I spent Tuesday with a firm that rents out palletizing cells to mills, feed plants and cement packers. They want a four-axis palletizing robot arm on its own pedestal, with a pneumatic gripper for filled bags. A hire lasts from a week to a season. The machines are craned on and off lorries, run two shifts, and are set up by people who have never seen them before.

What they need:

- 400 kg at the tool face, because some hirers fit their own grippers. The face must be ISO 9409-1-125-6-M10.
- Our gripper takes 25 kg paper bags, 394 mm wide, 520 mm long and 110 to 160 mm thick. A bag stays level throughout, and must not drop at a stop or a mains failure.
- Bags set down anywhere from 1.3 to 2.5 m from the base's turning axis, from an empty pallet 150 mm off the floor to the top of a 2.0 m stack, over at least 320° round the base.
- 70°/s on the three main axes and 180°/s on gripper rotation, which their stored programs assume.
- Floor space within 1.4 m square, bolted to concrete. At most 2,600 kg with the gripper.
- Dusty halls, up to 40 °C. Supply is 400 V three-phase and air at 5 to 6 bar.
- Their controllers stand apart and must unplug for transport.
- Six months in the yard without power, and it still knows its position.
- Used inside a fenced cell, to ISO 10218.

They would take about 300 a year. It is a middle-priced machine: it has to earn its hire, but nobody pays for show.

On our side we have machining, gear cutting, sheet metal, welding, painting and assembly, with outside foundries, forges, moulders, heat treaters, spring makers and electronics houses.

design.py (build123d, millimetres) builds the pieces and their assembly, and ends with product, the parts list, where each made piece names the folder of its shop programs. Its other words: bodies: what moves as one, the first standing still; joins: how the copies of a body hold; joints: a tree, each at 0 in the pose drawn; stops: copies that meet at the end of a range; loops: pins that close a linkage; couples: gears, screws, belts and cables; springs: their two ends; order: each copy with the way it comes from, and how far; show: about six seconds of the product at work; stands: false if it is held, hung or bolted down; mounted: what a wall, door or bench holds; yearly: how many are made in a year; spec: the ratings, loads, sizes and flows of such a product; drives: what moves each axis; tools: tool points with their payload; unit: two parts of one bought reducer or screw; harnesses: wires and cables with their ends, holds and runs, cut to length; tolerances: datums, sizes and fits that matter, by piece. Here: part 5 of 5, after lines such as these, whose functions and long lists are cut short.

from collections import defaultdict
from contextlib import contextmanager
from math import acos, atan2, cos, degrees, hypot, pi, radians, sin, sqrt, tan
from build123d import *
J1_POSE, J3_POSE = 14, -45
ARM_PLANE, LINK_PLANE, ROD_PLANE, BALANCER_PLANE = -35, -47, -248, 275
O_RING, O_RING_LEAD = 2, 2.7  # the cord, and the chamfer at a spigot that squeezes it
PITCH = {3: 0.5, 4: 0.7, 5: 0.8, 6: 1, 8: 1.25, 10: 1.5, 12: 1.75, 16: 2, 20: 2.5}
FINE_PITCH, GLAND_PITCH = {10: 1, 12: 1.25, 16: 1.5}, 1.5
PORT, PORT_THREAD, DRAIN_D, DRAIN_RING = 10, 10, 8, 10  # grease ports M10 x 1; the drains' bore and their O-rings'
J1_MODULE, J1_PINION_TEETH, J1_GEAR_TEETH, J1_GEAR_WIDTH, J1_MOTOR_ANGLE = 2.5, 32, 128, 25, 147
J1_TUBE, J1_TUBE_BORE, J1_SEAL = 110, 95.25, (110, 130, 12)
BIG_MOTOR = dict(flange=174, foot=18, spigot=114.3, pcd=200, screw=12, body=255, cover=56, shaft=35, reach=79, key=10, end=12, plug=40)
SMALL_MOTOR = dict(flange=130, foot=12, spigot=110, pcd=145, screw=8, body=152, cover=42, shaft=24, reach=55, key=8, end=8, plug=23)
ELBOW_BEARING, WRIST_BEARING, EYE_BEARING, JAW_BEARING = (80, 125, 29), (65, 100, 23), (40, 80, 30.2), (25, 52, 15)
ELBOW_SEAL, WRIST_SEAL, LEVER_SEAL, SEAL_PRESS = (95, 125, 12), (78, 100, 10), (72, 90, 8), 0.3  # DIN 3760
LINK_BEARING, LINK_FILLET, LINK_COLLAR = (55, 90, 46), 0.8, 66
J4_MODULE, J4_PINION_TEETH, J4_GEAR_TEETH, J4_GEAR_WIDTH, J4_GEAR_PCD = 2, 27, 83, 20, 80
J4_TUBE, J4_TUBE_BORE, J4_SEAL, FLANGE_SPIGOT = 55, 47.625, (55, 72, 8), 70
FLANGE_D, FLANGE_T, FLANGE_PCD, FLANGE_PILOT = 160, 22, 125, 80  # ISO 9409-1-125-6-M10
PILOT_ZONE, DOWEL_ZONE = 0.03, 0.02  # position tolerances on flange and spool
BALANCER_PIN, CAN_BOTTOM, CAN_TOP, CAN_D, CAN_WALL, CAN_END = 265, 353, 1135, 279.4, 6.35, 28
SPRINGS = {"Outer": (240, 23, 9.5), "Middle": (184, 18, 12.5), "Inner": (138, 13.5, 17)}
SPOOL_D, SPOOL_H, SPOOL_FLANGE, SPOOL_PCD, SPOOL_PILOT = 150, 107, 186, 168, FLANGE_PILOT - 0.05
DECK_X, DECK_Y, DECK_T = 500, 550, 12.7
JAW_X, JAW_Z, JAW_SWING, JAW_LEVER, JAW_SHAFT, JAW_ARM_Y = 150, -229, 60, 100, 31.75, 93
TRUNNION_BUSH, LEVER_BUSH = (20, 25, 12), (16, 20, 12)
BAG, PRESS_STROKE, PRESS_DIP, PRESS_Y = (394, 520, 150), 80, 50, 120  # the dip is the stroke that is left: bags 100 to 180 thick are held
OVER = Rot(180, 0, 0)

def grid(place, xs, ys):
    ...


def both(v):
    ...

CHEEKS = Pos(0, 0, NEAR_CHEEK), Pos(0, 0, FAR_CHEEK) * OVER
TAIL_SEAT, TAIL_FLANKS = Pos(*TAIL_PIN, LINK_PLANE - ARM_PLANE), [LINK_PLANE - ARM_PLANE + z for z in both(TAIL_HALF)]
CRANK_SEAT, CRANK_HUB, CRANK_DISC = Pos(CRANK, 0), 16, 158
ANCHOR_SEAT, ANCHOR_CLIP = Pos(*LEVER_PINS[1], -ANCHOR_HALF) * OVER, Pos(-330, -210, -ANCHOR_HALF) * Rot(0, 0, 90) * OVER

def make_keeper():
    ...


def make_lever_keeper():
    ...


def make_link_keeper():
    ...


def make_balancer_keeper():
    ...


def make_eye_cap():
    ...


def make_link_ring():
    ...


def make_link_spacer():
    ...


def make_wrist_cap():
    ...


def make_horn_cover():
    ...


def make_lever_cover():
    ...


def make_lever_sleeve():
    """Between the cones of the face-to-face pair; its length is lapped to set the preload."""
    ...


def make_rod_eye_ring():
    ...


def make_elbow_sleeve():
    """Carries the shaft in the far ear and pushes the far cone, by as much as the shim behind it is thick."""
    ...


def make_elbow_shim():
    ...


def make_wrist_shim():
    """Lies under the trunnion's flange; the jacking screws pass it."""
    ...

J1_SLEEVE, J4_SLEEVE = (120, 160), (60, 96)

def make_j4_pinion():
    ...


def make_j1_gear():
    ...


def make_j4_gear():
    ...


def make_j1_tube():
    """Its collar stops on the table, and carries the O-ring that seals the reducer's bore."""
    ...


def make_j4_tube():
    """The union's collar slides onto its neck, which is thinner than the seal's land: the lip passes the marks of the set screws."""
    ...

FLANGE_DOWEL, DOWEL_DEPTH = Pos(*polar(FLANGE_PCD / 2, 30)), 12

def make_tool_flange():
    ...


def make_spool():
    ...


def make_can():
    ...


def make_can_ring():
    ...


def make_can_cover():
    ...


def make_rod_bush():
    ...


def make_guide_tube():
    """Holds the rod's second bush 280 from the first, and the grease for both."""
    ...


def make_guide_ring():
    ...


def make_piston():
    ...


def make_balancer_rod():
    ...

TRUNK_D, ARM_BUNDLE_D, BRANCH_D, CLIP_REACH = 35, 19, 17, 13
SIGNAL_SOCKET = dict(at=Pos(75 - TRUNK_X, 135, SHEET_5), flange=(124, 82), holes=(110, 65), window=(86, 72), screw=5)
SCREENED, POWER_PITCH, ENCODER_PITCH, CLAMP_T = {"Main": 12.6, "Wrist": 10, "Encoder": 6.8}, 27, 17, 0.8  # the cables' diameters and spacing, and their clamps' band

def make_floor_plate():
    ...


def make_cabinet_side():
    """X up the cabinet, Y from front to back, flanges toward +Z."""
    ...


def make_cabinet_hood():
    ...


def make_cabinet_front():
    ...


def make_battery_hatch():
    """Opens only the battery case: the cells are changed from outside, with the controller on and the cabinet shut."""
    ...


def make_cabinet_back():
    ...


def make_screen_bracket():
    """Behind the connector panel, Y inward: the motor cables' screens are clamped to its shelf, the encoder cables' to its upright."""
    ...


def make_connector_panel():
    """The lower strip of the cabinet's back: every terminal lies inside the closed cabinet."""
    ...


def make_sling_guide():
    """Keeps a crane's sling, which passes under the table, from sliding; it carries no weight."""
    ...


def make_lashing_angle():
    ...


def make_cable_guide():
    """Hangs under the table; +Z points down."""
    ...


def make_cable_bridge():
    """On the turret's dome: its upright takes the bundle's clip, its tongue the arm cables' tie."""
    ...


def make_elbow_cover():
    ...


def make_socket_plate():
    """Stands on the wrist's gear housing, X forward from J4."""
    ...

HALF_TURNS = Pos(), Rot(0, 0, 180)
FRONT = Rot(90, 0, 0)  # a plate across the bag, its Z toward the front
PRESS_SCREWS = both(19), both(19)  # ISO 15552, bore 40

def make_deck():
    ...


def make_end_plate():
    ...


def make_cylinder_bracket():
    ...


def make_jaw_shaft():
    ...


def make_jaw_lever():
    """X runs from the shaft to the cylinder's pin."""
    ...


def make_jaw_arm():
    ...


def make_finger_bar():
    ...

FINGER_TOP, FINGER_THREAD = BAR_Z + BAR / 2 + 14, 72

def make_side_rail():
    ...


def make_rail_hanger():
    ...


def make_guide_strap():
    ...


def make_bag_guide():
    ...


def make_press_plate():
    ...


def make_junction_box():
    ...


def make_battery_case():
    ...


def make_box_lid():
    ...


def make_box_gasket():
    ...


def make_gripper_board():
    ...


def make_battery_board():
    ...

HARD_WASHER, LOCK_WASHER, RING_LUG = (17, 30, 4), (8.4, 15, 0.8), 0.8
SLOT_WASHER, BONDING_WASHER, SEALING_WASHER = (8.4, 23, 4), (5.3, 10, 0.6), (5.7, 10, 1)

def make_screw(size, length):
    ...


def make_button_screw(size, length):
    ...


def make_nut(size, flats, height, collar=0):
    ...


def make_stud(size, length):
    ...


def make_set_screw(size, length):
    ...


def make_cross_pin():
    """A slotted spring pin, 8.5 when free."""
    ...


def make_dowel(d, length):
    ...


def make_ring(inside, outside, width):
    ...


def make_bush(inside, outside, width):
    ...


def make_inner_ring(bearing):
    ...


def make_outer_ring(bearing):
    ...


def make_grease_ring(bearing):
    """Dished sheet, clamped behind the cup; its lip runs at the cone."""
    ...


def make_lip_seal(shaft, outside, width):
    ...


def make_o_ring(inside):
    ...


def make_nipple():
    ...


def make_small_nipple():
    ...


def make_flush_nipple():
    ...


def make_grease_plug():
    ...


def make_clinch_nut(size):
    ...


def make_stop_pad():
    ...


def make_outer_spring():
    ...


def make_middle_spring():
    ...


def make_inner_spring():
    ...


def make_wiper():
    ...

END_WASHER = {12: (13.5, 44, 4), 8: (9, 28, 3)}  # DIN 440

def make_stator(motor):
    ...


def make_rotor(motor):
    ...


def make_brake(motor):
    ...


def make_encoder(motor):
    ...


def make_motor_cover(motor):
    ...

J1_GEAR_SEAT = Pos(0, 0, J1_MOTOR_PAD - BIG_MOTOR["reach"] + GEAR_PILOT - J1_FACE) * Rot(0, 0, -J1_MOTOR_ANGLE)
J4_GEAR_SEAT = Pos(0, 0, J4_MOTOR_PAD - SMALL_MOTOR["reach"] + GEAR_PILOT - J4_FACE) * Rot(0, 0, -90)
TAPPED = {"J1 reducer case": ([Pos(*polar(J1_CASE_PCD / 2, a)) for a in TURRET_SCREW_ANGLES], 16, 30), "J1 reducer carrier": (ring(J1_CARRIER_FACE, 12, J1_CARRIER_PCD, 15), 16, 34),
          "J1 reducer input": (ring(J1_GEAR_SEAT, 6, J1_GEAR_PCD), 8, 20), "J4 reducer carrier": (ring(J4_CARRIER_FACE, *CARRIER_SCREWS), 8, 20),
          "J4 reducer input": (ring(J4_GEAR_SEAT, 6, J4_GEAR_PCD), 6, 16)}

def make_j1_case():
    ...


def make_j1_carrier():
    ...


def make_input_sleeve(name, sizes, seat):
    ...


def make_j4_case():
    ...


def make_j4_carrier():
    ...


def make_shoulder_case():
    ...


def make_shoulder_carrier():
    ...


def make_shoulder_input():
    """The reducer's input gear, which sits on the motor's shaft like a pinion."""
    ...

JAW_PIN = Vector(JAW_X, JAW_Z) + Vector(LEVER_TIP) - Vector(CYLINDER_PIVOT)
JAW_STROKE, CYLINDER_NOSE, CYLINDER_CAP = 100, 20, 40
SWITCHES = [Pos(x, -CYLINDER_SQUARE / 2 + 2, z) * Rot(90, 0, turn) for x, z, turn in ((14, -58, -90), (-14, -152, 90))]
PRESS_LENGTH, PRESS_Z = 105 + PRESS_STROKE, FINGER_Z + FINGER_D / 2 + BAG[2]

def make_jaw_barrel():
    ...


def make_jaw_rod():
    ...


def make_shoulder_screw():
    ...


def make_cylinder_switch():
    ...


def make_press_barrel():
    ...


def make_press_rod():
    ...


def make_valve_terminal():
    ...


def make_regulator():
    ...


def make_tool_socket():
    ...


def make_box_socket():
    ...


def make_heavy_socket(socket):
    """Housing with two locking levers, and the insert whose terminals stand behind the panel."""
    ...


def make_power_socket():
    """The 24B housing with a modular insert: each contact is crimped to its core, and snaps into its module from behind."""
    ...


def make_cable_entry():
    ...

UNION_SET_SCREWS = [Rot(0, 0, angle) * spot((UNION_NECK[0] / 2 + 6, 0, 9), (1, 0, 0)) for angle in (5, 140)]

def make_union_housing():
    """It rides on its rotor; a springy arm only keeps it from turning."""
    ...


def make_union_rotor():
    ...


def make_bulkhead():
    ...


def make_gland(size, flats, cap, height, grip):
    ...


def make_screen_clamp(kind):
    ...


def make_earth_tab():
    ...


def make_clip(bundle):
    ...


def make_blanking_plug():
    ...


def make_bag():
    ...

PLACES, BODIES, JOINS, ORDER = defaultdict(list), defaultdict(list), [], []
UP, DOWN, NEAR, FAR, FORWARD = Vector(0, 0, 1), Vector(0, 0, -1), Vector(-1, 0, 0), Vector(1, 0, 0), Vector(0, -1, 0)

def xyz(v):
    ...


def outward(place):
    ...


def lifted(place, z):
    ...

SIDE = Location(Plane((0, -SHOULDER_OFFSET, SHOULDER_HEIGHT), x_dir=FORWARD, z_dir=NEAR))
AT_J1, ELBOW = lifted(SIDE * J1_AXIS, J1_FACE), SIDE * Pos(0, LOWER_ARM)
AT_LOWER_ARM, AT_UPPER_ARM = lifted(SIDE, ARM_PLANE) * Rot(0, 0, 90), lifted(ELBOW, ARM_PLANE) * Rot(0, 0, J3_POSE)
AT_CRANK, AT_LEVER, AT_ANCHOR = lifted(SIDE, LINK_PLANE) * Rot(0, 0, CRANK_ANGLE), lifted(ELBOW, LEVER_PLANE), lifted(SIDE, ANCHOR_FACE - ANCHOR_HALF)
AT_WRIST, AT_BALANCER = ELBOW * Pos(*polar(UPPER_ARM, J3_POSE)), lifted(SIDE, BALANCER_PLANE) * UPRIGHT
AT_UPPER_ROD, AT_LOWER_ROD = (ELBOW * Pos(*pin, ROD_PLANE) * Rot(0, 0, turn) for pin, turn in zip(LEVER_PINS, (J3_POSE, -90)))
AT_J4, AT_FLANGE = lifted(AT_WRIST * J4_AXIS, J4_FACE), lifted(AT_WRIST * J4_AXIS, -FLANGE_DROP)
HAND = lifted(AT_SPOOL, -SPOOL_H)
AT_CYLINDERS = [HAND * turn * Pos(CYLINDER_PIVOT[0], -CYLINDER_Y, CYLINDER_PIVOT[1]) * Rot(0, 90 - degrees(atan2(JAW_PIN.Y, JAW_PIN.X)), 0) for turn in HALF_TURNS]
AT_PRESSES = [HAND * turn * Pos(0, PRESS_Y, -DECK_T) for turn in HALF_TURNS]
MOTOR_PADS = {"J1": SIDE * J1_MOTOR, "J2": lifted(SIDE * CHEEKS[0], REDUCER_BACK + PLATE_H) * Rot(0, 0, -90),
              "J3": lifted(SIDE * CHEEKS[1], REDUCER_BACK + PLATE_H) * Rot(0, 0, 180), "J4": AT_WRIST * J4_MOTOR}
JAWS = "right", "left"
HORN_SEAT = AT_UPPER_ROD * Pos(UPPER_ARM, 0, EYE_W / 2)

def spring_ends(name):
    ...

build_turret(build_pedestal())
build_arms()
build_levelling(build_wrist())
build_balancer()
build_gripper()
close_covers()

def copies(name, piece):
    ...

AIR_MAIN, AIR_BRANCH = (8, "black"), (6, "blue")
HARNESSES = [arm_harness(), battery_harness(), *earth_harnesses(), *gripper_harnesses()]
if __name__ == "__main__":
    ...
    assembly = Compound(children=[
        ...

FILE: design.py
        *copies("J1 gear", make_j1_gear()),  # J1 gear
        *copies("J4 pinion", make_j4_pinion()),  # J4 pinion
        *copies("J4 gear", make_j4_gear()),  # J4 gear
        *copies("Keeper", make_keeper()),  # Keeper
        *copies("Lever keeper", make_lever_keeper()),  # Lever keeper
        *copies("Link keeper", make_link_keeper()),  # Link keeper
        *copies("Balancer keeper", make_balancer_keeper()),  # Balancer keeper
        *copies("Tool flange", make_tool_flange()),  # Tool flange
        *copies("Spool", make_spool()),  # Spool
        *copies("Jaw shaft", make_jaw_shaft()),  # Jaw shaft
        *copies("Balancer rod", make_balancer_rod()),  # Balancer rod
        *copies("Lever sleeve", make_lever_sleeve()),  # Lever sleeve
        *copies("Rod eye ring", make_rod_eye_ring()),  # Rod eye ring
        *copies("J1 tube", make_j1_tube()),  # J1 tube
        *copies("J4 tube", make_j4_tube()),  # J4 tube
        *copies("Piston", make_piston()),  # Piston
        *copies("Horn cover", make_horn_cover()),  # Horn cover
        *copies("Lever cover", make_lever_cover()),  # Lever cover
        *copies("Eye cap", make_eye_cap()),  # Eye cap
        *copies("Link ring", make_link_ring()),  # Link ring
        *copies("Link spacer", make_link_spacer()),  # Link spacer
        *copies("Elbow sleeve", make_elbow_sleeve()),  # Elbow sleeve
        *copies("Wrist cap", make_wrist_cap()),  # Wrist cap
        *copies("Deck", make_deck()),  # Deck
        *copies("End plate", make_end_plate()),  # End plate
        *copies("Cylinder bracket", make_cylinder_bracket()),  # Cylinder bracket
        *copies("Rail hanger", make_rail_hanger()),  # Rail hanger
        *copies("Press plate", make_press_plate()),  # Press plate
        *copies("Rod bush", make_rod_bush()),  # Rod bush
        *copies("Guide ring", make_guide_ring()),  # Guide ring
        *copies("Outer spring", make_outer_spring()),  # Outer spring
        *copies("Middle spring", make_middle_spring()),  # Middle spring
        *copies("Inner spring", make_inner_spring()),  # Inner spring
        *copies("Can", make_can()),  # Can
        *copies("Can ring", make_can_ring()),  # Can ring
        *copies("Guide tube", make_guide_tube()),  # Guide tube
        *copies("Can cover", make_can_cover()),  # Can cover
        *copies("Elbow cover", make_elbow_cover()),  # Elbow cover
        *copies("Socket plate", make_socket_plate()),  # Socket plate
        *copies("Cable bridge", make_cable_bridge()),  # Cable bridge
        *copies("Floor plate", make_floor_plate()),  # Floor plate
        *copies("Cabinet side", make_cabinet_side()),  # Cabinet side
        *copies("Cabinet hood", make_cabinet_hood()),  # Cabinet hood
        *copies("Cabinet front", make_cabinet_front()),  # Cabinet front
        *copies("Cabinet back", make_cabinet_back()),  # Cabinet back
        *copies("Connector panel", make_connector_panel()),  # Connector panel
        *copies("Cable guide", make_cable_guide()),  # Cable guide
        *copies("Lashing angle", make_lashing_angle()),  # Lashing angle
        *copies("Finger bar", make_finger_bar()),  # Finger bar
        *copies("Sling guide", make_sling_guide()),  # Sling guide
        *copies("Jaw lever", make_jaw_lever()),  # Jaw lever
        *copies("Jaw arm", make_jaw_arm()),  # Jaw arm
        *copies("Side rail", make_side_rail()),  # Side rail
        *copies("Guide strap", make_guide_strap()),  # Guide strap
        *copies("Junction box", make_junction_box()),  # Junction box
        *copies("Box lid", make_box_lid()),  # Box lid
        *copies("Box gasket", make_box_gasket()),  # Box gasket
        *copies("Battery case", make_battery_case()),  # Battery case
        *copies("Battery hatch", make_battery_hatch()),  # Battery hatch
        *copies("Screen bracket", make_screen_bracket()),  # Screen bracket
        *copies("Bag guide", make_bag_guide()),  # Bag guide
        *copies("Elbow shim", make_elbow_shim()),  # Elbow shim
        *copies("Wrist shim", make_wrist_shim()),  # Wrist shim
        *copies("Gripper board", make_gripper_board()),  # Gripper board
        *copies("Battery board", make_battery_board()),  # Battery board
        *copies("O-ring 120", make_o_ring(120)),  # O-ring 120
        *copies("O-ring 440", make_o_ring(440)),  # O-ring 440
        *copies("O-ring 114", make_o_ring(114)),  # O-ring 114
        *copies("O-ring 300", make_o_ring(300)),  # O-ring 300
        *copies("O-ring 184", make_o_ring(184)),  # O-ring 184
        *copies("O-ring 70", make_o_ring(70)),  # O-ring 70
        *copies("O-ring 110", make_o_ring(110)),  # O-ring 110
        *copies("O-ring 10", make_o_ring(10)),  # O-ring 10
        *copies("Nut", make_nut(12, 18, 10.8)),  # Nut
        *copies("Thin nut", make_nut(12, 18, 6)),  # Thin nut
        *copies("Rod nut", make_nut(12, 18, 6)),  # Rod nut
        *copies("Lock nut", make_nut(12, 18, 10.8, 3.6)),  # Lock nut
        *copies("Earth nut", make_nut(8, 13, 6.8)),  # Earth nut
        *copies("Earth stud", make_stud(8, 25)),  # Earth stud
        *copies("Rod stud", make_stud(20, 65)),  # Rod stud
        *copies("Rod set screw", make_set_screw(6, 16)),  # Rod set screw
        *copies("Union set screw", make_set_screw(4, 6)),  # Union set screw
        *copies("Rod wiper", make_wiper()),  # Rod wiper
        *copies("Anchor dowel", make_dowel(16, 40)),  # Anchor dowel
        *copies("Flange dowel", make_dowel(10, 20)),  # Flange dowel
        *copies("Spool dowel", make_dowel(8, 24)),  # Spool dowel
        *copies("Clinch nut M5", make_clinch_nut(5)),  # Clinch nut M5
        *copies("Clinch nut M6", make_clinch_nut(6)),  # Clinch nut M6
        *copies("Gland", make_gland(16, 19, 21.2, 25, 6.4)),  # Gland
        *copies("Small gland", make_gland(12, 15, 16.7, 22, 3.4)),  # Small gland
        *copies("Jaw bearing inner", make_inner_ring(JAW_BEARING)),  # Jaw bearing inner
        *copies("Jaw bearing outer", make_outer_ring(JAW_BEARING)),  # Jaw bearing outer
        *copies("Main motor stator", make_stator(BIG_MOTOR)),  # Main motor stator
        *copies("Main motor rotor", make_rotor(BIG_MOTOR)),  # Main motor rotor
        *copies("Main motor brake", make_brake(BIG_MOTOR)),  # Main motor brake
        *copies("Main motor encoder", make_encoder(BIG_MOTOR)),  # Main motor encoder
        *copies("Main motor cover", make_motor_cover(BIG_MOTOR)),  # Main motor cover
        *copies("Wrist motor stator", make_stator(SMALL_MOTOR)),  # Wrist motor stator
        *copies("Wrist motor rotor", make_rotor(SMALL_MOTOR)),  # Wrist motor rotor
        *copies("Wrist motor brake", make_brake(SMALL_MOTOR)),  # Wrist motor brake
        *copies("Wrist motor encoder", make_encoder(SMALL_MOTOR)),  # Wrist motor encoder
        *copies("Wrist motor cover", make_motor_cover(SMALL_MOTOR)),  # Wrist motor cover
        *copies("J1 reducer case", make_j1_case()),  # J1 reducer case
        *copies("J1 reducer carrier", make_j1_carrier()),  # J1 reducer carrier
        *copies("J1 reducer input", make_input_sleeve("J1 reducer input", J1_SLEEVE, J1_GEAR_SEAT)),  # J1 reducer input
        *copies("Shoulder reducer case", make_shoulder_case()),  # Shoulder reducer case
        *copies("Shoulder reducer carrier", make_shoulder_carrier()),  # Shoulder reducer carrier
        *copies("Shoulder reducer input", make_shoulder_input()),  # Shoulder reducer input
        *copies("J4 reducer case", make_j4_case()),  # J4 reducer case
        *copies("J4 reducer carrier", make_j4_carrier()),  # J4 reducer carrier
        *copies("J4 reducer input", make_input_sleeve("J4 reducer input", J4_SLEEVE, J4_GEAR_SEAT)),  # J4 reducer input
        *copies("Elbow bearing inner", make_inner_ring(ELBOW_BEARING)),  # Elbow bearing inner
        *copies("Elbow bearing outer", make_outer_ring(ELBOW_BEARING)),  # Elbow bearing outer
        *copies("Wrist bearing inner", make_inner_ring(WRIST_BEARING)),  # Wrist bearing inner
        *copies("Wrist bearing outer", make_outer_ring(WRIST_BEARING)),  # Wrist bearing outer
        *copies("Eye bearing inner", make_inner_ring(EYE_BEARING)),  # Eye bearing inner
        *copies("Eye bearing outer", make_outer_ring(EYE_BEARING)),  # Eye bearing outer
        *copies("Link bearing inner", make_inner_ring(LINK_BEARING)),  # Link bearing inner
        *copies("Link bearing outer", make_outer_ring(LINK_BEARING)),  # Link bearing outer
        *copies("Jaw cylinder", make_jaw_barrel()),  # Jaw cylinder
        *copies("Jaw rod", make_jaw_rod()),  # Jaw rod
        *copies("Press cylinder", make_press_barrel()),  # Press cylinder
        *copies("Press rod", make_press_rod()),  # Press rod
        *copies("J1 seal", make_lip_seal(*J1_SEAL)),  # J1 seal
        *copies("J4 seal", make_lip_seal(*J4_SEAL)),  # J4 seal
        *copies("Elbow seal", make_lip_seal(*ELBOW_SEAL)),  # Elbow seal
        *copies("Wrist seal", make_lip_seal(*WRIST_SEAL)),  # Wrist seal
        *copies("Lever seal", make_lip_seal(*LEVER_SEAL)),  # Lever seal
        *copies("Elbow grease ring", make_grease_ring(ELBOW_BEARING)),  # Elbow grease ring
        *copies("Wrist grease ring", make_grease_ring(WRIST_BEARING)),  # Wrist grease ring
        *copies("End washer M12", make_ring(*END_WASHER[12])),  # End washer M12
        *copies("End washer M8", make_ring(*END_WASHER[8])),  # End washer M8
        *copies("Grease nipple", make_nipple()),  # Grease nipple
        *copies("Small nipple", make_small_nipple()),  # Small nipple
        *copies("Flush nipple", make_flush_nipple()),  # Flush nipple
        *copies("Stop pad", make_stop_pad()),  # Stop pad
        *copies("Grease plug", make_grease_plug()),  # Grease plug
        *copies("Hard washer", make_ring(*HARD_WASHER)),  # Hard washer
        *copies("Trunnion bush", make_bush(*TRUNNION_BUSH)),  # Trunnion bush
        *copies("Lever bush", make_bush(*LEVER_BUSH)),  # Lever bush
        *copies("Cross pin", make_cross_pin()),  # Cross pin
        *copies("Slot washer", make_ring(*SLOT_WASHER)),  # Slot washer
        *copies("Bonding washer", make_ring(*BONDING_WASHER)),  # Bonding washer
        *copies("Sealing washer", make_ring(*SEALING_WASHER)),  # Sealing washer
        *copies("Earth tab", make_earth_tab()),  # Earth tab
        *copies("Earth lock washer", make_ring(*LOCK_WASHER)),  # Earth lock washer
        *copies("Clevis screw", make_shoulder_screw()),  # Clevis screw
        *copies("Box socket", make_box_socket()),  # Box socket
        *copies("Valve terminal", make_valve_terminal()),  # Valve terminal
        *copies("Cylinder switch", make_cylinder_switch()),  # Cylinder switch
        *copies("Regulator", make_regulator()),  # Regulator
        *copies("Power socket", make_power_socket()),  # Power socket
        *copies("Signal socket", make_heavy_socket(SIGNAL_SOCKET)),  # Signal socket
        *copies("Tool socket", make_tool_socket()),  # Tool socket
        *copies("Air bulkhead", make_bulkhead()),  # Air bulkhead
        *copies("Cable entry", make_cable_entry()),  # Cable entry
        *copies("Union housing", make_union_housing()),  # Union housing
        *copies("Union rotor", make_union_rotor()),  # Union rotor
        *copies("Blanking plug", make_blanking_plug()),  # Blanking plug
        *copies("Trunk clip", make_clip(TRUNK_D)),  # Trunk clip
        *copies("Branch clip", make_clip(BRANCH_D)),  # Branch clip
        *copies("Arm clip", make_clip(ARM_BUNDLE_D)),  # Arm clip
        *copies("Hose clip", make_clip(AIR_MAIN[0])),  # Hose clip
        *copies("Main screen clamp", make_screen_clamp("Main")),  # Main screen clamp
        *copies("Wrist screen clamp", make_screen_clamp("Wrist")),  # Wrist screen clamp
        *copies("Encoder screen clamp", make_screen_clamp("Encoder")),  # Encoder screen clamp
        *copies("Bag", make_bag()),  # Bag
        *copies("Button screw M5x10", make_button_screw(5, 10)),  # Button screw M5x10
        *copies("Button screw M5x12", make_button_screw(5, 12)),  # Button screw M5x12
        *copies("Button screw M6x10", make_button_screw(6, 10)),  # Button screw M6x10
        *copies("Screw M3x6", make_screw(3, 6)),  # Screw M3x6
        *copies("Screw M4x8", make_screw(4, 8)),  # Screw M4x8
        *copies("Screw M4x12", make_screw(4, 12)),  # Screw M4x12
        *copies("Screw M5x12", make_screw(5, 12)),  # Screw M5x12
        *copies("Screw M5x16", make_screw(5, 16)),  # Screw M5x16
        *copies("Screw M5x30", make_screw(5, 30)),  # Screw M5x30
        *copies("Screw M6x12", make_screw(6, 12)),  # Screw M6x12
        *copies("Screw M6x16", make_screw(6, 16)),  # Screw M6x16
        *copies("Screw M6x20", make_screw(6, 20)),  # Screw M6x20
        *copies("Screw M6x25", make_screw(6, 25)),  # Screw M6x25
        *copies("Screw M6x55", make_screw(6, 55)),  # Screw M6x55
        *copies("Screw M8x12", make_screw(8, 12)),  # Screw M8x12
        *copies("Screw M8x16", make_screw(8, 16)),  # Screw M8x16
        *copies("Screw M8x20", make_screw(8, 20)),  # Screw M8x20
        *copies("Screw M8x25", make_screw(8, 25)),  # Screw M8x25
        *copies("Screw M8x30", make_screw(8, 30)),  # Screw M8x30
        *copies("Screw M8x35", make_screw(8, 35)),  # Screw M8x35
        *copies("Screw M8x40", make_screw(8, 40)),  # Screw M8x40
        *copies("Screw M8x55", make_screw(8, 55)),  # Screw M8x55
        *copies("Screw M10x30", make_screw(10, 30)),  # Screw M10x30
        *copies("Screw M10x70", make_screw(10, 70)),  # Screw M10x70
        *copies("Screw M10x90", make_screw(10, 90)),  # Screw M10x90
        *copies("Screw M12x20", make_screw(12, 20)),  # Screw M12x20
        *copies("Screw M12x30", make_screw(12, 30)),  # Screw M12x30
        *copies("Screw M12x35", make_screw(12, 35)),  # Screw M12x35
        *copies("Screw M12x40", make_screw(12, 40)),  # Screw M12x40
        *copies("Screw M12x80", make_screw(12, 80)),  # Screw M12x80
        *copies("Screw M16x60", make_screw(16, 60)),  # Screw M16x60
        *copies("Screw M16x70", make_screw(16, 70)),  # Screw M16x70
        *copies("Screw M16x90", make_screw(16, 90)),  # Screw M16x90
        *copies("Screw M16x100", make_screw(16, 100)),  # Screw M16x100
        *copies("Screw M16x130", make_screw(16, 130)),  # Screw M16x130
        *copies("Screw M20x70", make_screw(20, 70)),  # Screw M20x70
        *copies("Screw M20x180", make_screw(20, 180)),  # Screw M20x180
    ])


# ======== The product ========
YELLOW, GREY, BLACK, PALE, DARK_STEEL = "#f2c200 paint", "#39423c paint", "#131516 paint", "#e2d3bb paint", "blackened steel"
S235, C45, ALLOY = "mild steel S235", "steel C45", "alloy steel 42CrMo4"
MADE = [("cast iron", GREY, "Leg, Table"),
        ("ductile iron", YELLOW, "Turret, Motor plate, Lower arm, Crank, Rear link, Upper rod, Lower rod, Lever, Anchor, Balancer head, Rod eye"),
        ("aluminium A356", YELLOW, "Upper arm, Wrist"),
        (ALLOY, "steel", "Plain pin, Tail pin, Lever pin, Shoulder trunnion, Lever trunnion, Wrist trunnion, Elbow sleeve"),
        (ALLOY, DARK_STEEL, "Balancer trunnion, Balancer pin"),
        (ALLOY, "nickel", "Finger"),
        (ALLOY, "steel", "J1 pinion, J1 gear, J4 pinion, J4 gear"),
        (C45, "zinc steel", "Keeper, Lever keeper, Link keeper, Balancer keeper"),
        (C45, DARK_STEEL, "Tool flange, Spool, Jaw shaft"),
        (C45, "chrome", "Balancer rod"),
        (S235, "steel", "Lever sleeve, Rod eye ring, Link ring, Link spacer, J1 tube, J4 tube, Piston, Guide tube"),
        ("aluminium 6061-T6", YELLOW, "Horn cover, Lever cover"),
        ("aluminium 6061-T6", "#1c2a2c paint", "Eye cap, Wrist cap"),
        ("aluminium 6061-T6", BLACK, "Deck, End plate, Cylinder bracket, Rail hanger, Press plate"),
        ("phosphor bronze", "bronze", "Rod bush, Guide ring"),
        ("spring steel", DARK_STEEL, "Outer spring, Middle spring, Inner spring"),
        (S235, YELLOW, "Can, Can ring, Can cover, Elbow cover, Socket plate, Cable bridge"),
        (S235, GREY, "Floor plate, Cabinet side, Cabinet hood, Cabinet front, Cabinet back, Connector panel, Battery hatch, Cable guide, Lashing angle, Finger bar"),
        (S235, "zinc steel", "Sling guide, Screen bracket"),
        (S235, BLACK, "Jaw lever, Jaw arm, Side rail, Guide strap"),
        ("aluminium A356", PALE, "Junction box, Box lid"),
        ("aluminium A356", "aluminium", "Battery case"),
        ("rubber", "black rubber", "Box gasket"),
        ("stainless steel 304", "stainless steel", "Bag guide, Elbow shim, Wrist shim"),
        ("FR4", "green plastic", "Gripper board, Battery board")]


def threads(places, size, depth, male=False, pitch=None):
    return [{"male": male, "d": size, "pitch": pitch or PITCH[size], "from": xyz(place), "to": xyz(lifted(place, -depth))} for place in places]


def unit(name, parts):
    """The pieces of one bought unit: finish and grams of each."""
    return {part: {"bought": name, "finish": finish, "material": material, "grams": grams} for part, (material, finish, grams) in parts.items()}


def motor_unit(kind, name, grams):
    looks = ("steel", BLACK), ("steel", "steel"), ("steel", "steel"), ("aluminium", "black plastic"), ("PA6", "#d8323c plastic")
    return unit(name, {f"{kind} {part}": (*look, g) for part, look, g in zip(("stator", "rotor", "brake", "encoder", "cover"), looks, grams)})


def reducer_unit(kind, name, finish, grams):
    return unit(name, {f"{kind} reducer {part}": ("steel", look, g) for part, look, g in zip(("case", "carrier", "input"), (finish, DARK_STEEL, "steel"), grams)})


def bearing_unit(kind, name, grams):
    return unit(name, {f"{kind} bearing {part}": ("steel", "steel", grams * share) for part, share in (("inner", 0.4), ("outer", 0.6))})


PIECES = {name: {"folder": name.lower().replace(" ", "_"), "material": material, "finish": finish} for material, finish, names in MADE for name in names.split(", ")}
PIECES |= {name: {"bought": f"{'ISO7380' if 'Button' in name else 'ISO4762'} {name.split()[-1]}", "finish": "zinc steel" if "Button" in name else DARK_STEEL} for name in PLACES if "crew M" in name}
PIECES |= {name: {"bought": f"ORING {name.split()[-1]}x{O_RING}", "material": "rubber NBR"} for name in PLACES if "O-ring" in name}
PIECES |= {name: {"bought": standard} for name, standard in {
    "Nut": "ISO4032 M12", "Thin nut": "ISO4035 M12", "Lock nut": "ISO7040 M12", "Earth nut": "ISO4032 M8", "Earth stud": "ROD M8x25",
    "Rod set screw": "ISO4026 M6x16", "Union set screw": "ISO4026 M4x6", "Rod nut": "ISO4035 M12x1.25", "Spool dowel": "ISO2338 8x24", "Anchor dowel": "ISO2338 16x40", "Flange dowel": "ISO2338 10x20",
    "Clinch nut M5": "CLINCH M5", "Clinch nut M6": "CLINCH M6", "Gland": "GLAND M16", "Small gland": "GLAND M12", "Jaw bearing inner": "BEARING 6205", "Jaw bearing outer": "BEARING 6205"}.items()}
for parts in (
        motor_unit("Main motor", "AC servo motor 400 V, 5.5 kW at 1500 rpm (35 N m), 40 N m at standstill, 100 N m at peak, 3000 rpm at most, with thermal protector, shaft seal, 24 V brake and absolute encoder", (25000, 8500, 3500, 300, 400)),
        motor_unit("Wrist motor", "AC servo motor 400 V, 2.5 kW at 3000 rpm, 12 N m at standstill, with thermal protector, shaft seal, 24 V brake and absolute encoder", (7000, 2200, 1700, 300, 200)),
        reducer_unit("J1", "hollow cycloidal reducer 62:1, 4900 N m, with main bearing and seal", BLACK, (38000, 62000, 6000)),
        reducer_unit("Shoulder", "cycloidal reducer 257:1, 7500 N m at 5 rpm (5400 at 15 rpm, 13500 to start and stop), with seal and a main bearing for 11000 N m of tilt", DARK_STEEL, (16000, 42000, 1200)),
        reducer_unit("J4", "hollow cycloidal reducer 31:1, 735 N m, with main bearing and seal", YELLOW, (9500, 7500, 2200)),
        bearing_unit("Elbow", "tapered roller bearing 32016X, 80 x 125 x 29", 1300),
        bearing_unit("Wrist", "tapered roller bearing 32013X, 65 x 100 x 23", 650),
        bearing_unit("Eye", "double-row angular contact ball bearing 3208-2RS, 40 x 80 x 30.2", 600),
        bearing_unit("Link", "sealed double-row full-complement cylindrical roller bearing SL04 5011-PP, 55 x 90 x 46, C0 190 kN", 1200),
        unit("rotary union, one air passage 10 bar, with set collar, and slip ring of 8 circuits 30 V 2 A whose leads end in M12 plugs", {"Union housing": ("aluminium", BLACK, 300), "Union rotor": ("steel", "steel", 400)}),
        unit("pneumatic cylinder ISO 15552, 63 x 100, 10 bar, with trunnions, clevis and elbows",
             {"Jaw cylinder": ("aluminium", PALE, 2300), "Jaw rod": ("steel", "steel", 1200)}),
        unit("pneumatic cylinder ISO 15552, 40 x 80, 10 bar, with long M12 x 1.25 rod and push-in fittings", {"Press cylinder": ("aluminium", "#2a2c2e paint", 700), "Press rod": ("steel", "steel", 400)})):
    PIECES |= parts
for part, (name, *facts) in {
        "J1 seal": ("radial shaft seal 110 x 130 x 12", "rubber NBR", "black rubber", 70), "J4 seal": ("radial shaft seal 55 x 72 x 8", "rubber NBR", "black rubber", 25),
        "End washer M12": ("washer DIN 440 M12", "steel", "zinc steel", 42), "End washer M8": ("washer DIN 440 M8", "steel", "zinc steel", 13),
        "Grease nipple": ("grease nipple DIN 71412 M10 x 1", "steel", DARK_STEEL, 9), "Stop pad": ("polyurethane buffer 56 x 12 with M8 stud", "polyurethane", "black plastic", 70),
        "Grease plug": ("taper screw plug DIN 906 M10 x 1", "steel", DARK_STEEL, 4), "Hard washer": ("hardened washer EN 14399-5 M16, 17 x 30 x 4", "steel", DARK_STEEL, 15),
        "Elbow seal": ("radial shaft seal 95 x 125 x 12", "rubber NBR", "black rubber", 85), "Wrist seal": ("radial shaft seal 78 x 100 x 10", "rubber NBR", "black rubber", 45),
        "Lever seal": ("radial shaft seal 72 x 90 x 8", "rubber NBR", "black rubber", 30),
        "Elbow grease ring": ("Nilos ring 32016X JV", "steel", "zinc steel", 17), "Wrist grease ring": ("Nilos ring 32013X JV", "steel", "zinc steel", 10),
        "Small nipple": ("grease nipple DIN 71412 M6", "steel", "zinc steel", 3), "Flush nipple": ("flush grease nipple DIN 3405 M6", "steel", "zinc steel", 2),
        "Trunnion bush": ("sintered bronze bush 20 x 25 x 12", "bronze", "bronze", 15), "Lever bush": ("sintered bronze bush 16 x 20 x 12", "bronze", "bronze", 10),
        "Cross pin": ("spring pin ISO 8752, 8 x 50", "spring steel", DARK_STEEL, 11.5), "Slot washer": ("hardened washer DIN 6340 M8, 8.4 x 23 x 4", "steel", DARK_STEEL, 11),
        "Rod stud": ("stud DIN 976-1 M20 x 65, class 10.9", "steel", DARK_STEEL, 135), "Rod wiper": ("rod wiper 50.8 x 60.3 x 5", "rubber NBR", "black rubber", 6),
        "Earth lock washer": ("serrated lock washer DIN 6798 M8", "spring steel", "zinc steel", 0.75), "Bonding washer": ("serrated lock washer DIN 6798 M5", "spring steel", "zinc steel", 0.25),
        "Sealing washer": ("bonded sealing washer M5", "steel", "zinc steel", 0.35), "Earth tab": ("weld-on earth tab 6.3 x 0.8", "steel", "steel", 1.1),
        **{f"{kind} screen clamp": (f"EMC screen clamp {d:g}, tinned", "steel", "zinc steel", round(0.3 * d, 1)) for kind, d in SCREENED.items()},
        "Clevis screw": ("shoulder screw ISO 7379 16 x 40, M12", "steel", DARK_STEEL, 110), "Box socket": ("M12 panel socket with lead, 8 poles, 30 V 2 A, IP67", "brass", "nickel", 25),
        "Valve terminal": ("valve terminal, four bistable 5/2 solenoid valves 24 V 1 W, 8 bar, M12 socket of 12 poles with a pin for each coil", "aluminium", PALE, 1100),
        "Cylinder switch": ("reed switch for cylinders, 24 V 0.1 A, with lead", "PA6", "#e8802c plastic", 10),
        "Regulator": ("air pressure regulator 0.5 to 8 bar with check valve, lockable hand valve that vents the gripper, and push-in fittings", "aluminium", PALE, 300),
        "Power socket": ("heavy-duty panel socket 24B, IP65, hinged frame with PE and six crimp modules: four Han CC of 4 poles, 830 V 40 A, and two Han E of 6 poles, 500 V 16 A",
                         "aluminium", "grey paint", 420),
        "Signal socket": ("heavy-duty panel socket 32B, 32 poles with twin spring terminals, IP65", "aluminium", "grey paint", 480),
        "Cable entry": ("split cable entry frame with ten strain-relief grommets, IP54", "PA6", "black plastic", 85), "Blanking plug": ("blanking plug M12 x 1.5 with seal, IP68", "PA6", "black plastic", 1.4),
        "Tool socket": ("M12 panel feed-through, 8 poles, 30 V 2 A", "brass", "nickel", 30), "Air bulkhead": ("push-in bulkhead union M16, 10 bar", "brass", "nickel", 35),
        "Trunk clip": ("rubber-lined P-clip 35", "steel", "black rubber", 30), "Branch clip": ("rubber-lined P-clip 17", "steel", "black rubber", 17),
        "Hose clip": ("rubber-lined P-clip 8", "steel", "black rubber", 10),
        "Arm clip": ("rubber-lined P-clip 19", "steel", "black rubber", 19), "Bag": ("filled bag, 25 kg", "paper", "#f5c518 plastic", 25000)}.items():
    PIECES |= unit(name, {part: facts})
PIECES["Bag"]["prop"] = True

for part, listed in {
        **{name: threads(*pattern) for name, pattern in TAPPED.items()},
        **{f"{kind} motor rotor": threads([Pos(0, 0, -m["reach"]) * OVER], m["end"], 2.5 * m["end"]) for kind, m in (("Main", BIG_MOTOR), ("Wrist", SMALL_MOTOR))},
        **{name: threads([Pos()], 16, 8, True, FINE_PITCH[16]) for name in ("Tool socket", "Box socket", "Air bulkhead")},
        "Grease nipple": threads([Pos()], PORT, 7, True, FINE_PITCH[PORT]), "Grease plug": threads([Pos()], PORT, 8, True, FINE_PITCH[PORT]), "Union rotor": threads(UNION_SET_SCREWS, 4, 6),
        "Small nipple": threads([Pos()], 6, 5.5, True), "Flush nipple": threads([Pos()], 6, 6, True), "Rod stud": threads([Pos()], 20, 65, True),
        "Stop pad": threads([Pos()], 8, 13, True), "Clevis screw": threads([Pos(0, 0, -40)], 12, 18, True),
        "Press cylinder": threads(grid(Pos(), *PRESS_SCREWS), 6, 16),
        "Blanking plug": threads([Pos()], 12, 6, True, GLAND_PITCH), "Jaw cylinder": threads(SWITCHES, 3, 5),
        "Press plate": threads(grid(Pos(0, 0, DECK_T), [0], both(PRESS_Y)), 12, DECK_T, pitch=FINE_PITCH[12]),
        "Press rod": threads([Pos(0, 0, PRESS_Z + 2 * DECK_T + 12)], 12, 24, True, FINE_PITCH[12]), "Finger": threads([Pos()], 12, FINGER_THREAD, True)}.items():
    PIECES[part]["threads"] = listed


def hinge(name, on, moves, place, axis, **more):
    return {"name": name, "type": "hinge", "on": on, "moves": moves, "at": xyz(place), "axis": xyz(axis), **more}


def slide(name, on, moves, place, axis, travel, **more):
    return {**hinge(name, on, moves, place, axis, range=travel, **more), "type": "slide"}


def loop(first, second, place):
    return {"between": [first, second], "at": xyz(place), "axis": xyz(outward(place))}


def drive(joint, fixed, moving, rated, peak, speed, brake=True):
    return {"joint": joint, "by": [fixed, moving], "rated": rated, "peak": peak, "speed": speed, "brake": brake}


def flange_face(pilot, side):
    """The ISO 9409-1 face, with the metal on that side of it: face and pilot are the datums of the dowel hole."""
    on_pilot, in_dowel_hole = [pilot / 2, 0, 3], xyz(lifted(FLANGE_DOWEL, side * DOWEL_DEPTH / 2))
    return {"general": "ISO 2768-mK", "datums": [[0, -FLANGE_PCD / 2, 0], on_pilot, in_dowel_hole],
            "features": [{"at": on_pilot, "position": PILOT_ZONE}, {"at": in_dowel_hole, "size": "H7", "position": DOWEL_ZONE}]}


PRESS_RANGE = [-PRESS_DIP, PRESS_STROKE - PRESS_DIP]
OPEN, SHUT = {f"{side} stroke": -JAW_STROKE for side in JAWS}, {f"{side} stroke": 0 for side in JAWS}
product = {
    "name": "Four-axis palletizing robot with bag gripper",
    "yearly": 300,
    "pieces": PIECES,
    "bodies": dict(BODIES),
    "joins": JOINS,
    "joints": [
        hinge("J1", "base", "turret", AT_J1, UP, range=[-180 - J1_POSE, 180 - J1_POSE]),
        # The controller ties J2 to J3, so that the arms keep 22 to 165 degrees between them
        hinge("J2", "turret", "lower arm", SIDE * CHEEKS[0], FAR, range=[-44, 100], after={"J3": 20.5}),
        hinge("J3", "turret", "crank", SIDE * CHEEKS[1], NEAR, range=[-80, 55], after={"J2": 60}),
        hinge("elbow", "lower arm", "upper arm", AT_UPPER_ARM, NEAR),
        hinge("rear link", "crank", "rear link", AT_CRANK * CRANK_SEAT, NEAR),
        hinge("lever", "lower arm", "lever", lifted(AT_LEVER, 30), NEAR),
        hinge("lower rod", "turret", "lower rod", lifted(AT_ANCHOR * ANCHOR_SEAT, 27), NEAR),
        hinge("upper rod", "lever", "upper rod", AT_UPPER_ROD, NEAR),
        hinge("wrist", "upper arm", "wrist", lifted(AT_WRIST, ARM_PLANE), NEAR),
        hinge("J4", "wrist", "hand", AT_J4, UP, range=[-270, 270]),
        hinge("balancer", "lower arm", "balancer", lifted(ELBOW, BALANCER_PLANE), NEAR),
        slide("balancer stroke", "balancer", "balancer rod", lifted(AT_BALANCER, CAN_BOTTOM + CAN_END), DOWN, [0, 340]),
        hinge("J1 input", "turret", "J1 input", AT_J1, UP),
        hinge("J4 input", "wrist", "J4 input", AT_J4, UP),
        *(hinge(f"{axis} rotor", "wrist" if axis == "J4" else "turret", f"{axis} rotor", pad, outward(pad)) for axis, pad in MOTOR_PADS.items()),
        *(joint for side, turn, cylinder in zip(JAWS, HALF_TURNS, AT_CYLINDERS) for joint in (
            hinge(f"{side} jaw", "hand", f"{side} jaw", HAND * turn * Pos(JAW_X, 0, JAW_Z), outward(cylinder * FRONT)),
            hinge(f"{side} cylinder", "hand", f"{side} cylinder", cylinder, outward(cylinder * FRONT)),
            slide(f"{side} stroke", f"{side} cylinder", f"{side} rod", cylinder, outward(cylinder), [-JAW_STROKE, 0]))),
        slide("press", "hand", "press", AT_PRESSES[0], UP, PRESS_RANGE),
        slide("bag", "hand", "bag", PLACES["Bag"][0], FORWARD, [0, 600], loose=True)],
    "loops": [
        loop("rear link", "upper arm", AT_UPPER_ARM * TAIL_SEAT), loop("lower rod", "lever", AT_LOWER_ROD), loop("upper rod", "wrist", lifted(HORN_SEAT, 27)),
        loop("balancer rod", "turret", PLACES["Rod eye"][0]),
        *(loop(f"{side} rod", f"{side} jaw", lifted(cylinder, JAW_PIN.length) * FRONT) for side, cylinder in zip(JAWS, AT_CYLINDERS))],
    "stops": [*({"joint": f"{side} stroke", "at": at, "between": [f"Jaw rod-{k}", f"Jaw cylinder-{k}"]} for k, side in enumerate(JAWS, 1) for at in (-JAW_STROKE, 0)),
              *({"joint": "press", "at": at, "between": ["Press rod-1", "Press cylinder-1"]} for at in PRESS_RANGE)],
    "couples": [
        {"follows": "J1 input", "drive": "J1", "ratio": 62, "between": ["J1 reducer input-1", "J1 reducer carrier-1"], "unit": True},
        {"follows": "J1 rotor", "drive": "J1 input", "ratio": -J1_GEAR_TEETH / J1_PINION_TEETH, "between": ["J1 pinion-1", "J1 gear-1"]},
        {"follows": "J2 rotor", "drive": "J2", "ratio": -257, "between": ["Shoulder reducer input-2", "Shoulder reducer carrier-2"], "unit": True},
        {"follows": "J3 rotor", "drive": "J3", "ratio": -257, "between": ["Shoulder reducer input-1", "Shoulder reducer carrier-1"], "unit": True},
        {"follows": "J4 input", "drive": "J4", "ratio": -31, "between": ["J4 reducer input-1", "J4 reducer carrier-1"], "unit": True},
        {"follows": "J4 rotor", "drive": "J4 input", "ratio": -J4_GEAR_TEETH / J4_PINION_TEETH, "between": ["J4 pinion-1", "J4 gear-1"]}],
    "springs": [{"copy": f"{name} spring-1", "from": ["balancer", xyz(spring_ends(name)[0])], "to": ["balancer rod", xyz(spring_ends(name)[1])]} for name in SPRINGS],
    "drives": [
        drive("J1", "Main motor stator-1", "Main motor rotor-1", 4900, 12250, 70),
        # Rated is what holds without end: 40 N m x 257 x 0.75 gives 7700, and the reducer bears 7500 at a cycle's mean 5 rpm. Top speed is for a second at a time:
        # 400 kg on a level arm ask 31 N m of J3's motor, and some 25 N m rms over a cycle with its empty return. The balancer takes up to 5000 N m off J2.
        drive("J2", "Main motor stator-3", "Main motor rotor-3", 7500, 13500, 70),
        drive("J3", "Main motor stator-2", "Main motor rotor-2", 7500, 13500, 70),
        drive("J4", "Wrist motor stator-1", "Wrist motor rotor-1", 685, 1750, 180),
        *(drive(f"{side} stroke", f"Jaw cylinder-{k}", f"Jaw rod-{k}", 1400, 1680, 250, False) for k, side in enumerate(JAWS, 1)),  # at 5 and 6 bar
        drive("press", "Press cylinder-1", "Press rod-1", 1050, 1260, 200, False)],
    "tools": [{"on": "Tool flange-1", "at": xyz(AT_FLANGE), "payload_kg": 400}],
    # Any gripper fits any flange: each dowel hole is placed from its own pilot, which the mill probes
    "tolerances": {"Tool flange": flange_face(FLANGE_PILOT, 1), "Spool": flange_face(SPOOL_PILOT, -1)},
    "harnesses": HARNESSES,
    "order": ORDER,
    "show": [
        {"move": {"J2": 10, "J3": 35}, "seconds": 1},
        {"move": {"J1": -95, "J4": 95}, "seconds": 1.5},
        {"move": {"J2": 50, "J3": 0}, "seconds": 1},
        {"move": {**OPEN, "press": PRESS_RANGE[1]}, "seconds": 0.6},
        {"move": {**SHUT, "press": 0, "J2": 10, "J3": 30}, "seconds": 1},
        {"move": {"J1": 0, "J2": 0, "J3": 0, "J4": 0}, "seconds": 1.5}],
    "stands": False,
    "mounted": ["Floor plate-1"],  # by eight M20 anchors, inside a fenced cell: links and jaws have no guards
    "spec": {"grams": 2_290_000,  # an estimate: 2200 kg for the robot on its pedestal, 90 kg for the gripper
             "loads": [{"on": "Tool flange-1", "newtons": 3920, "way": xyz(DOWN), "at": xyz(AT_FLANGE)}]},
}
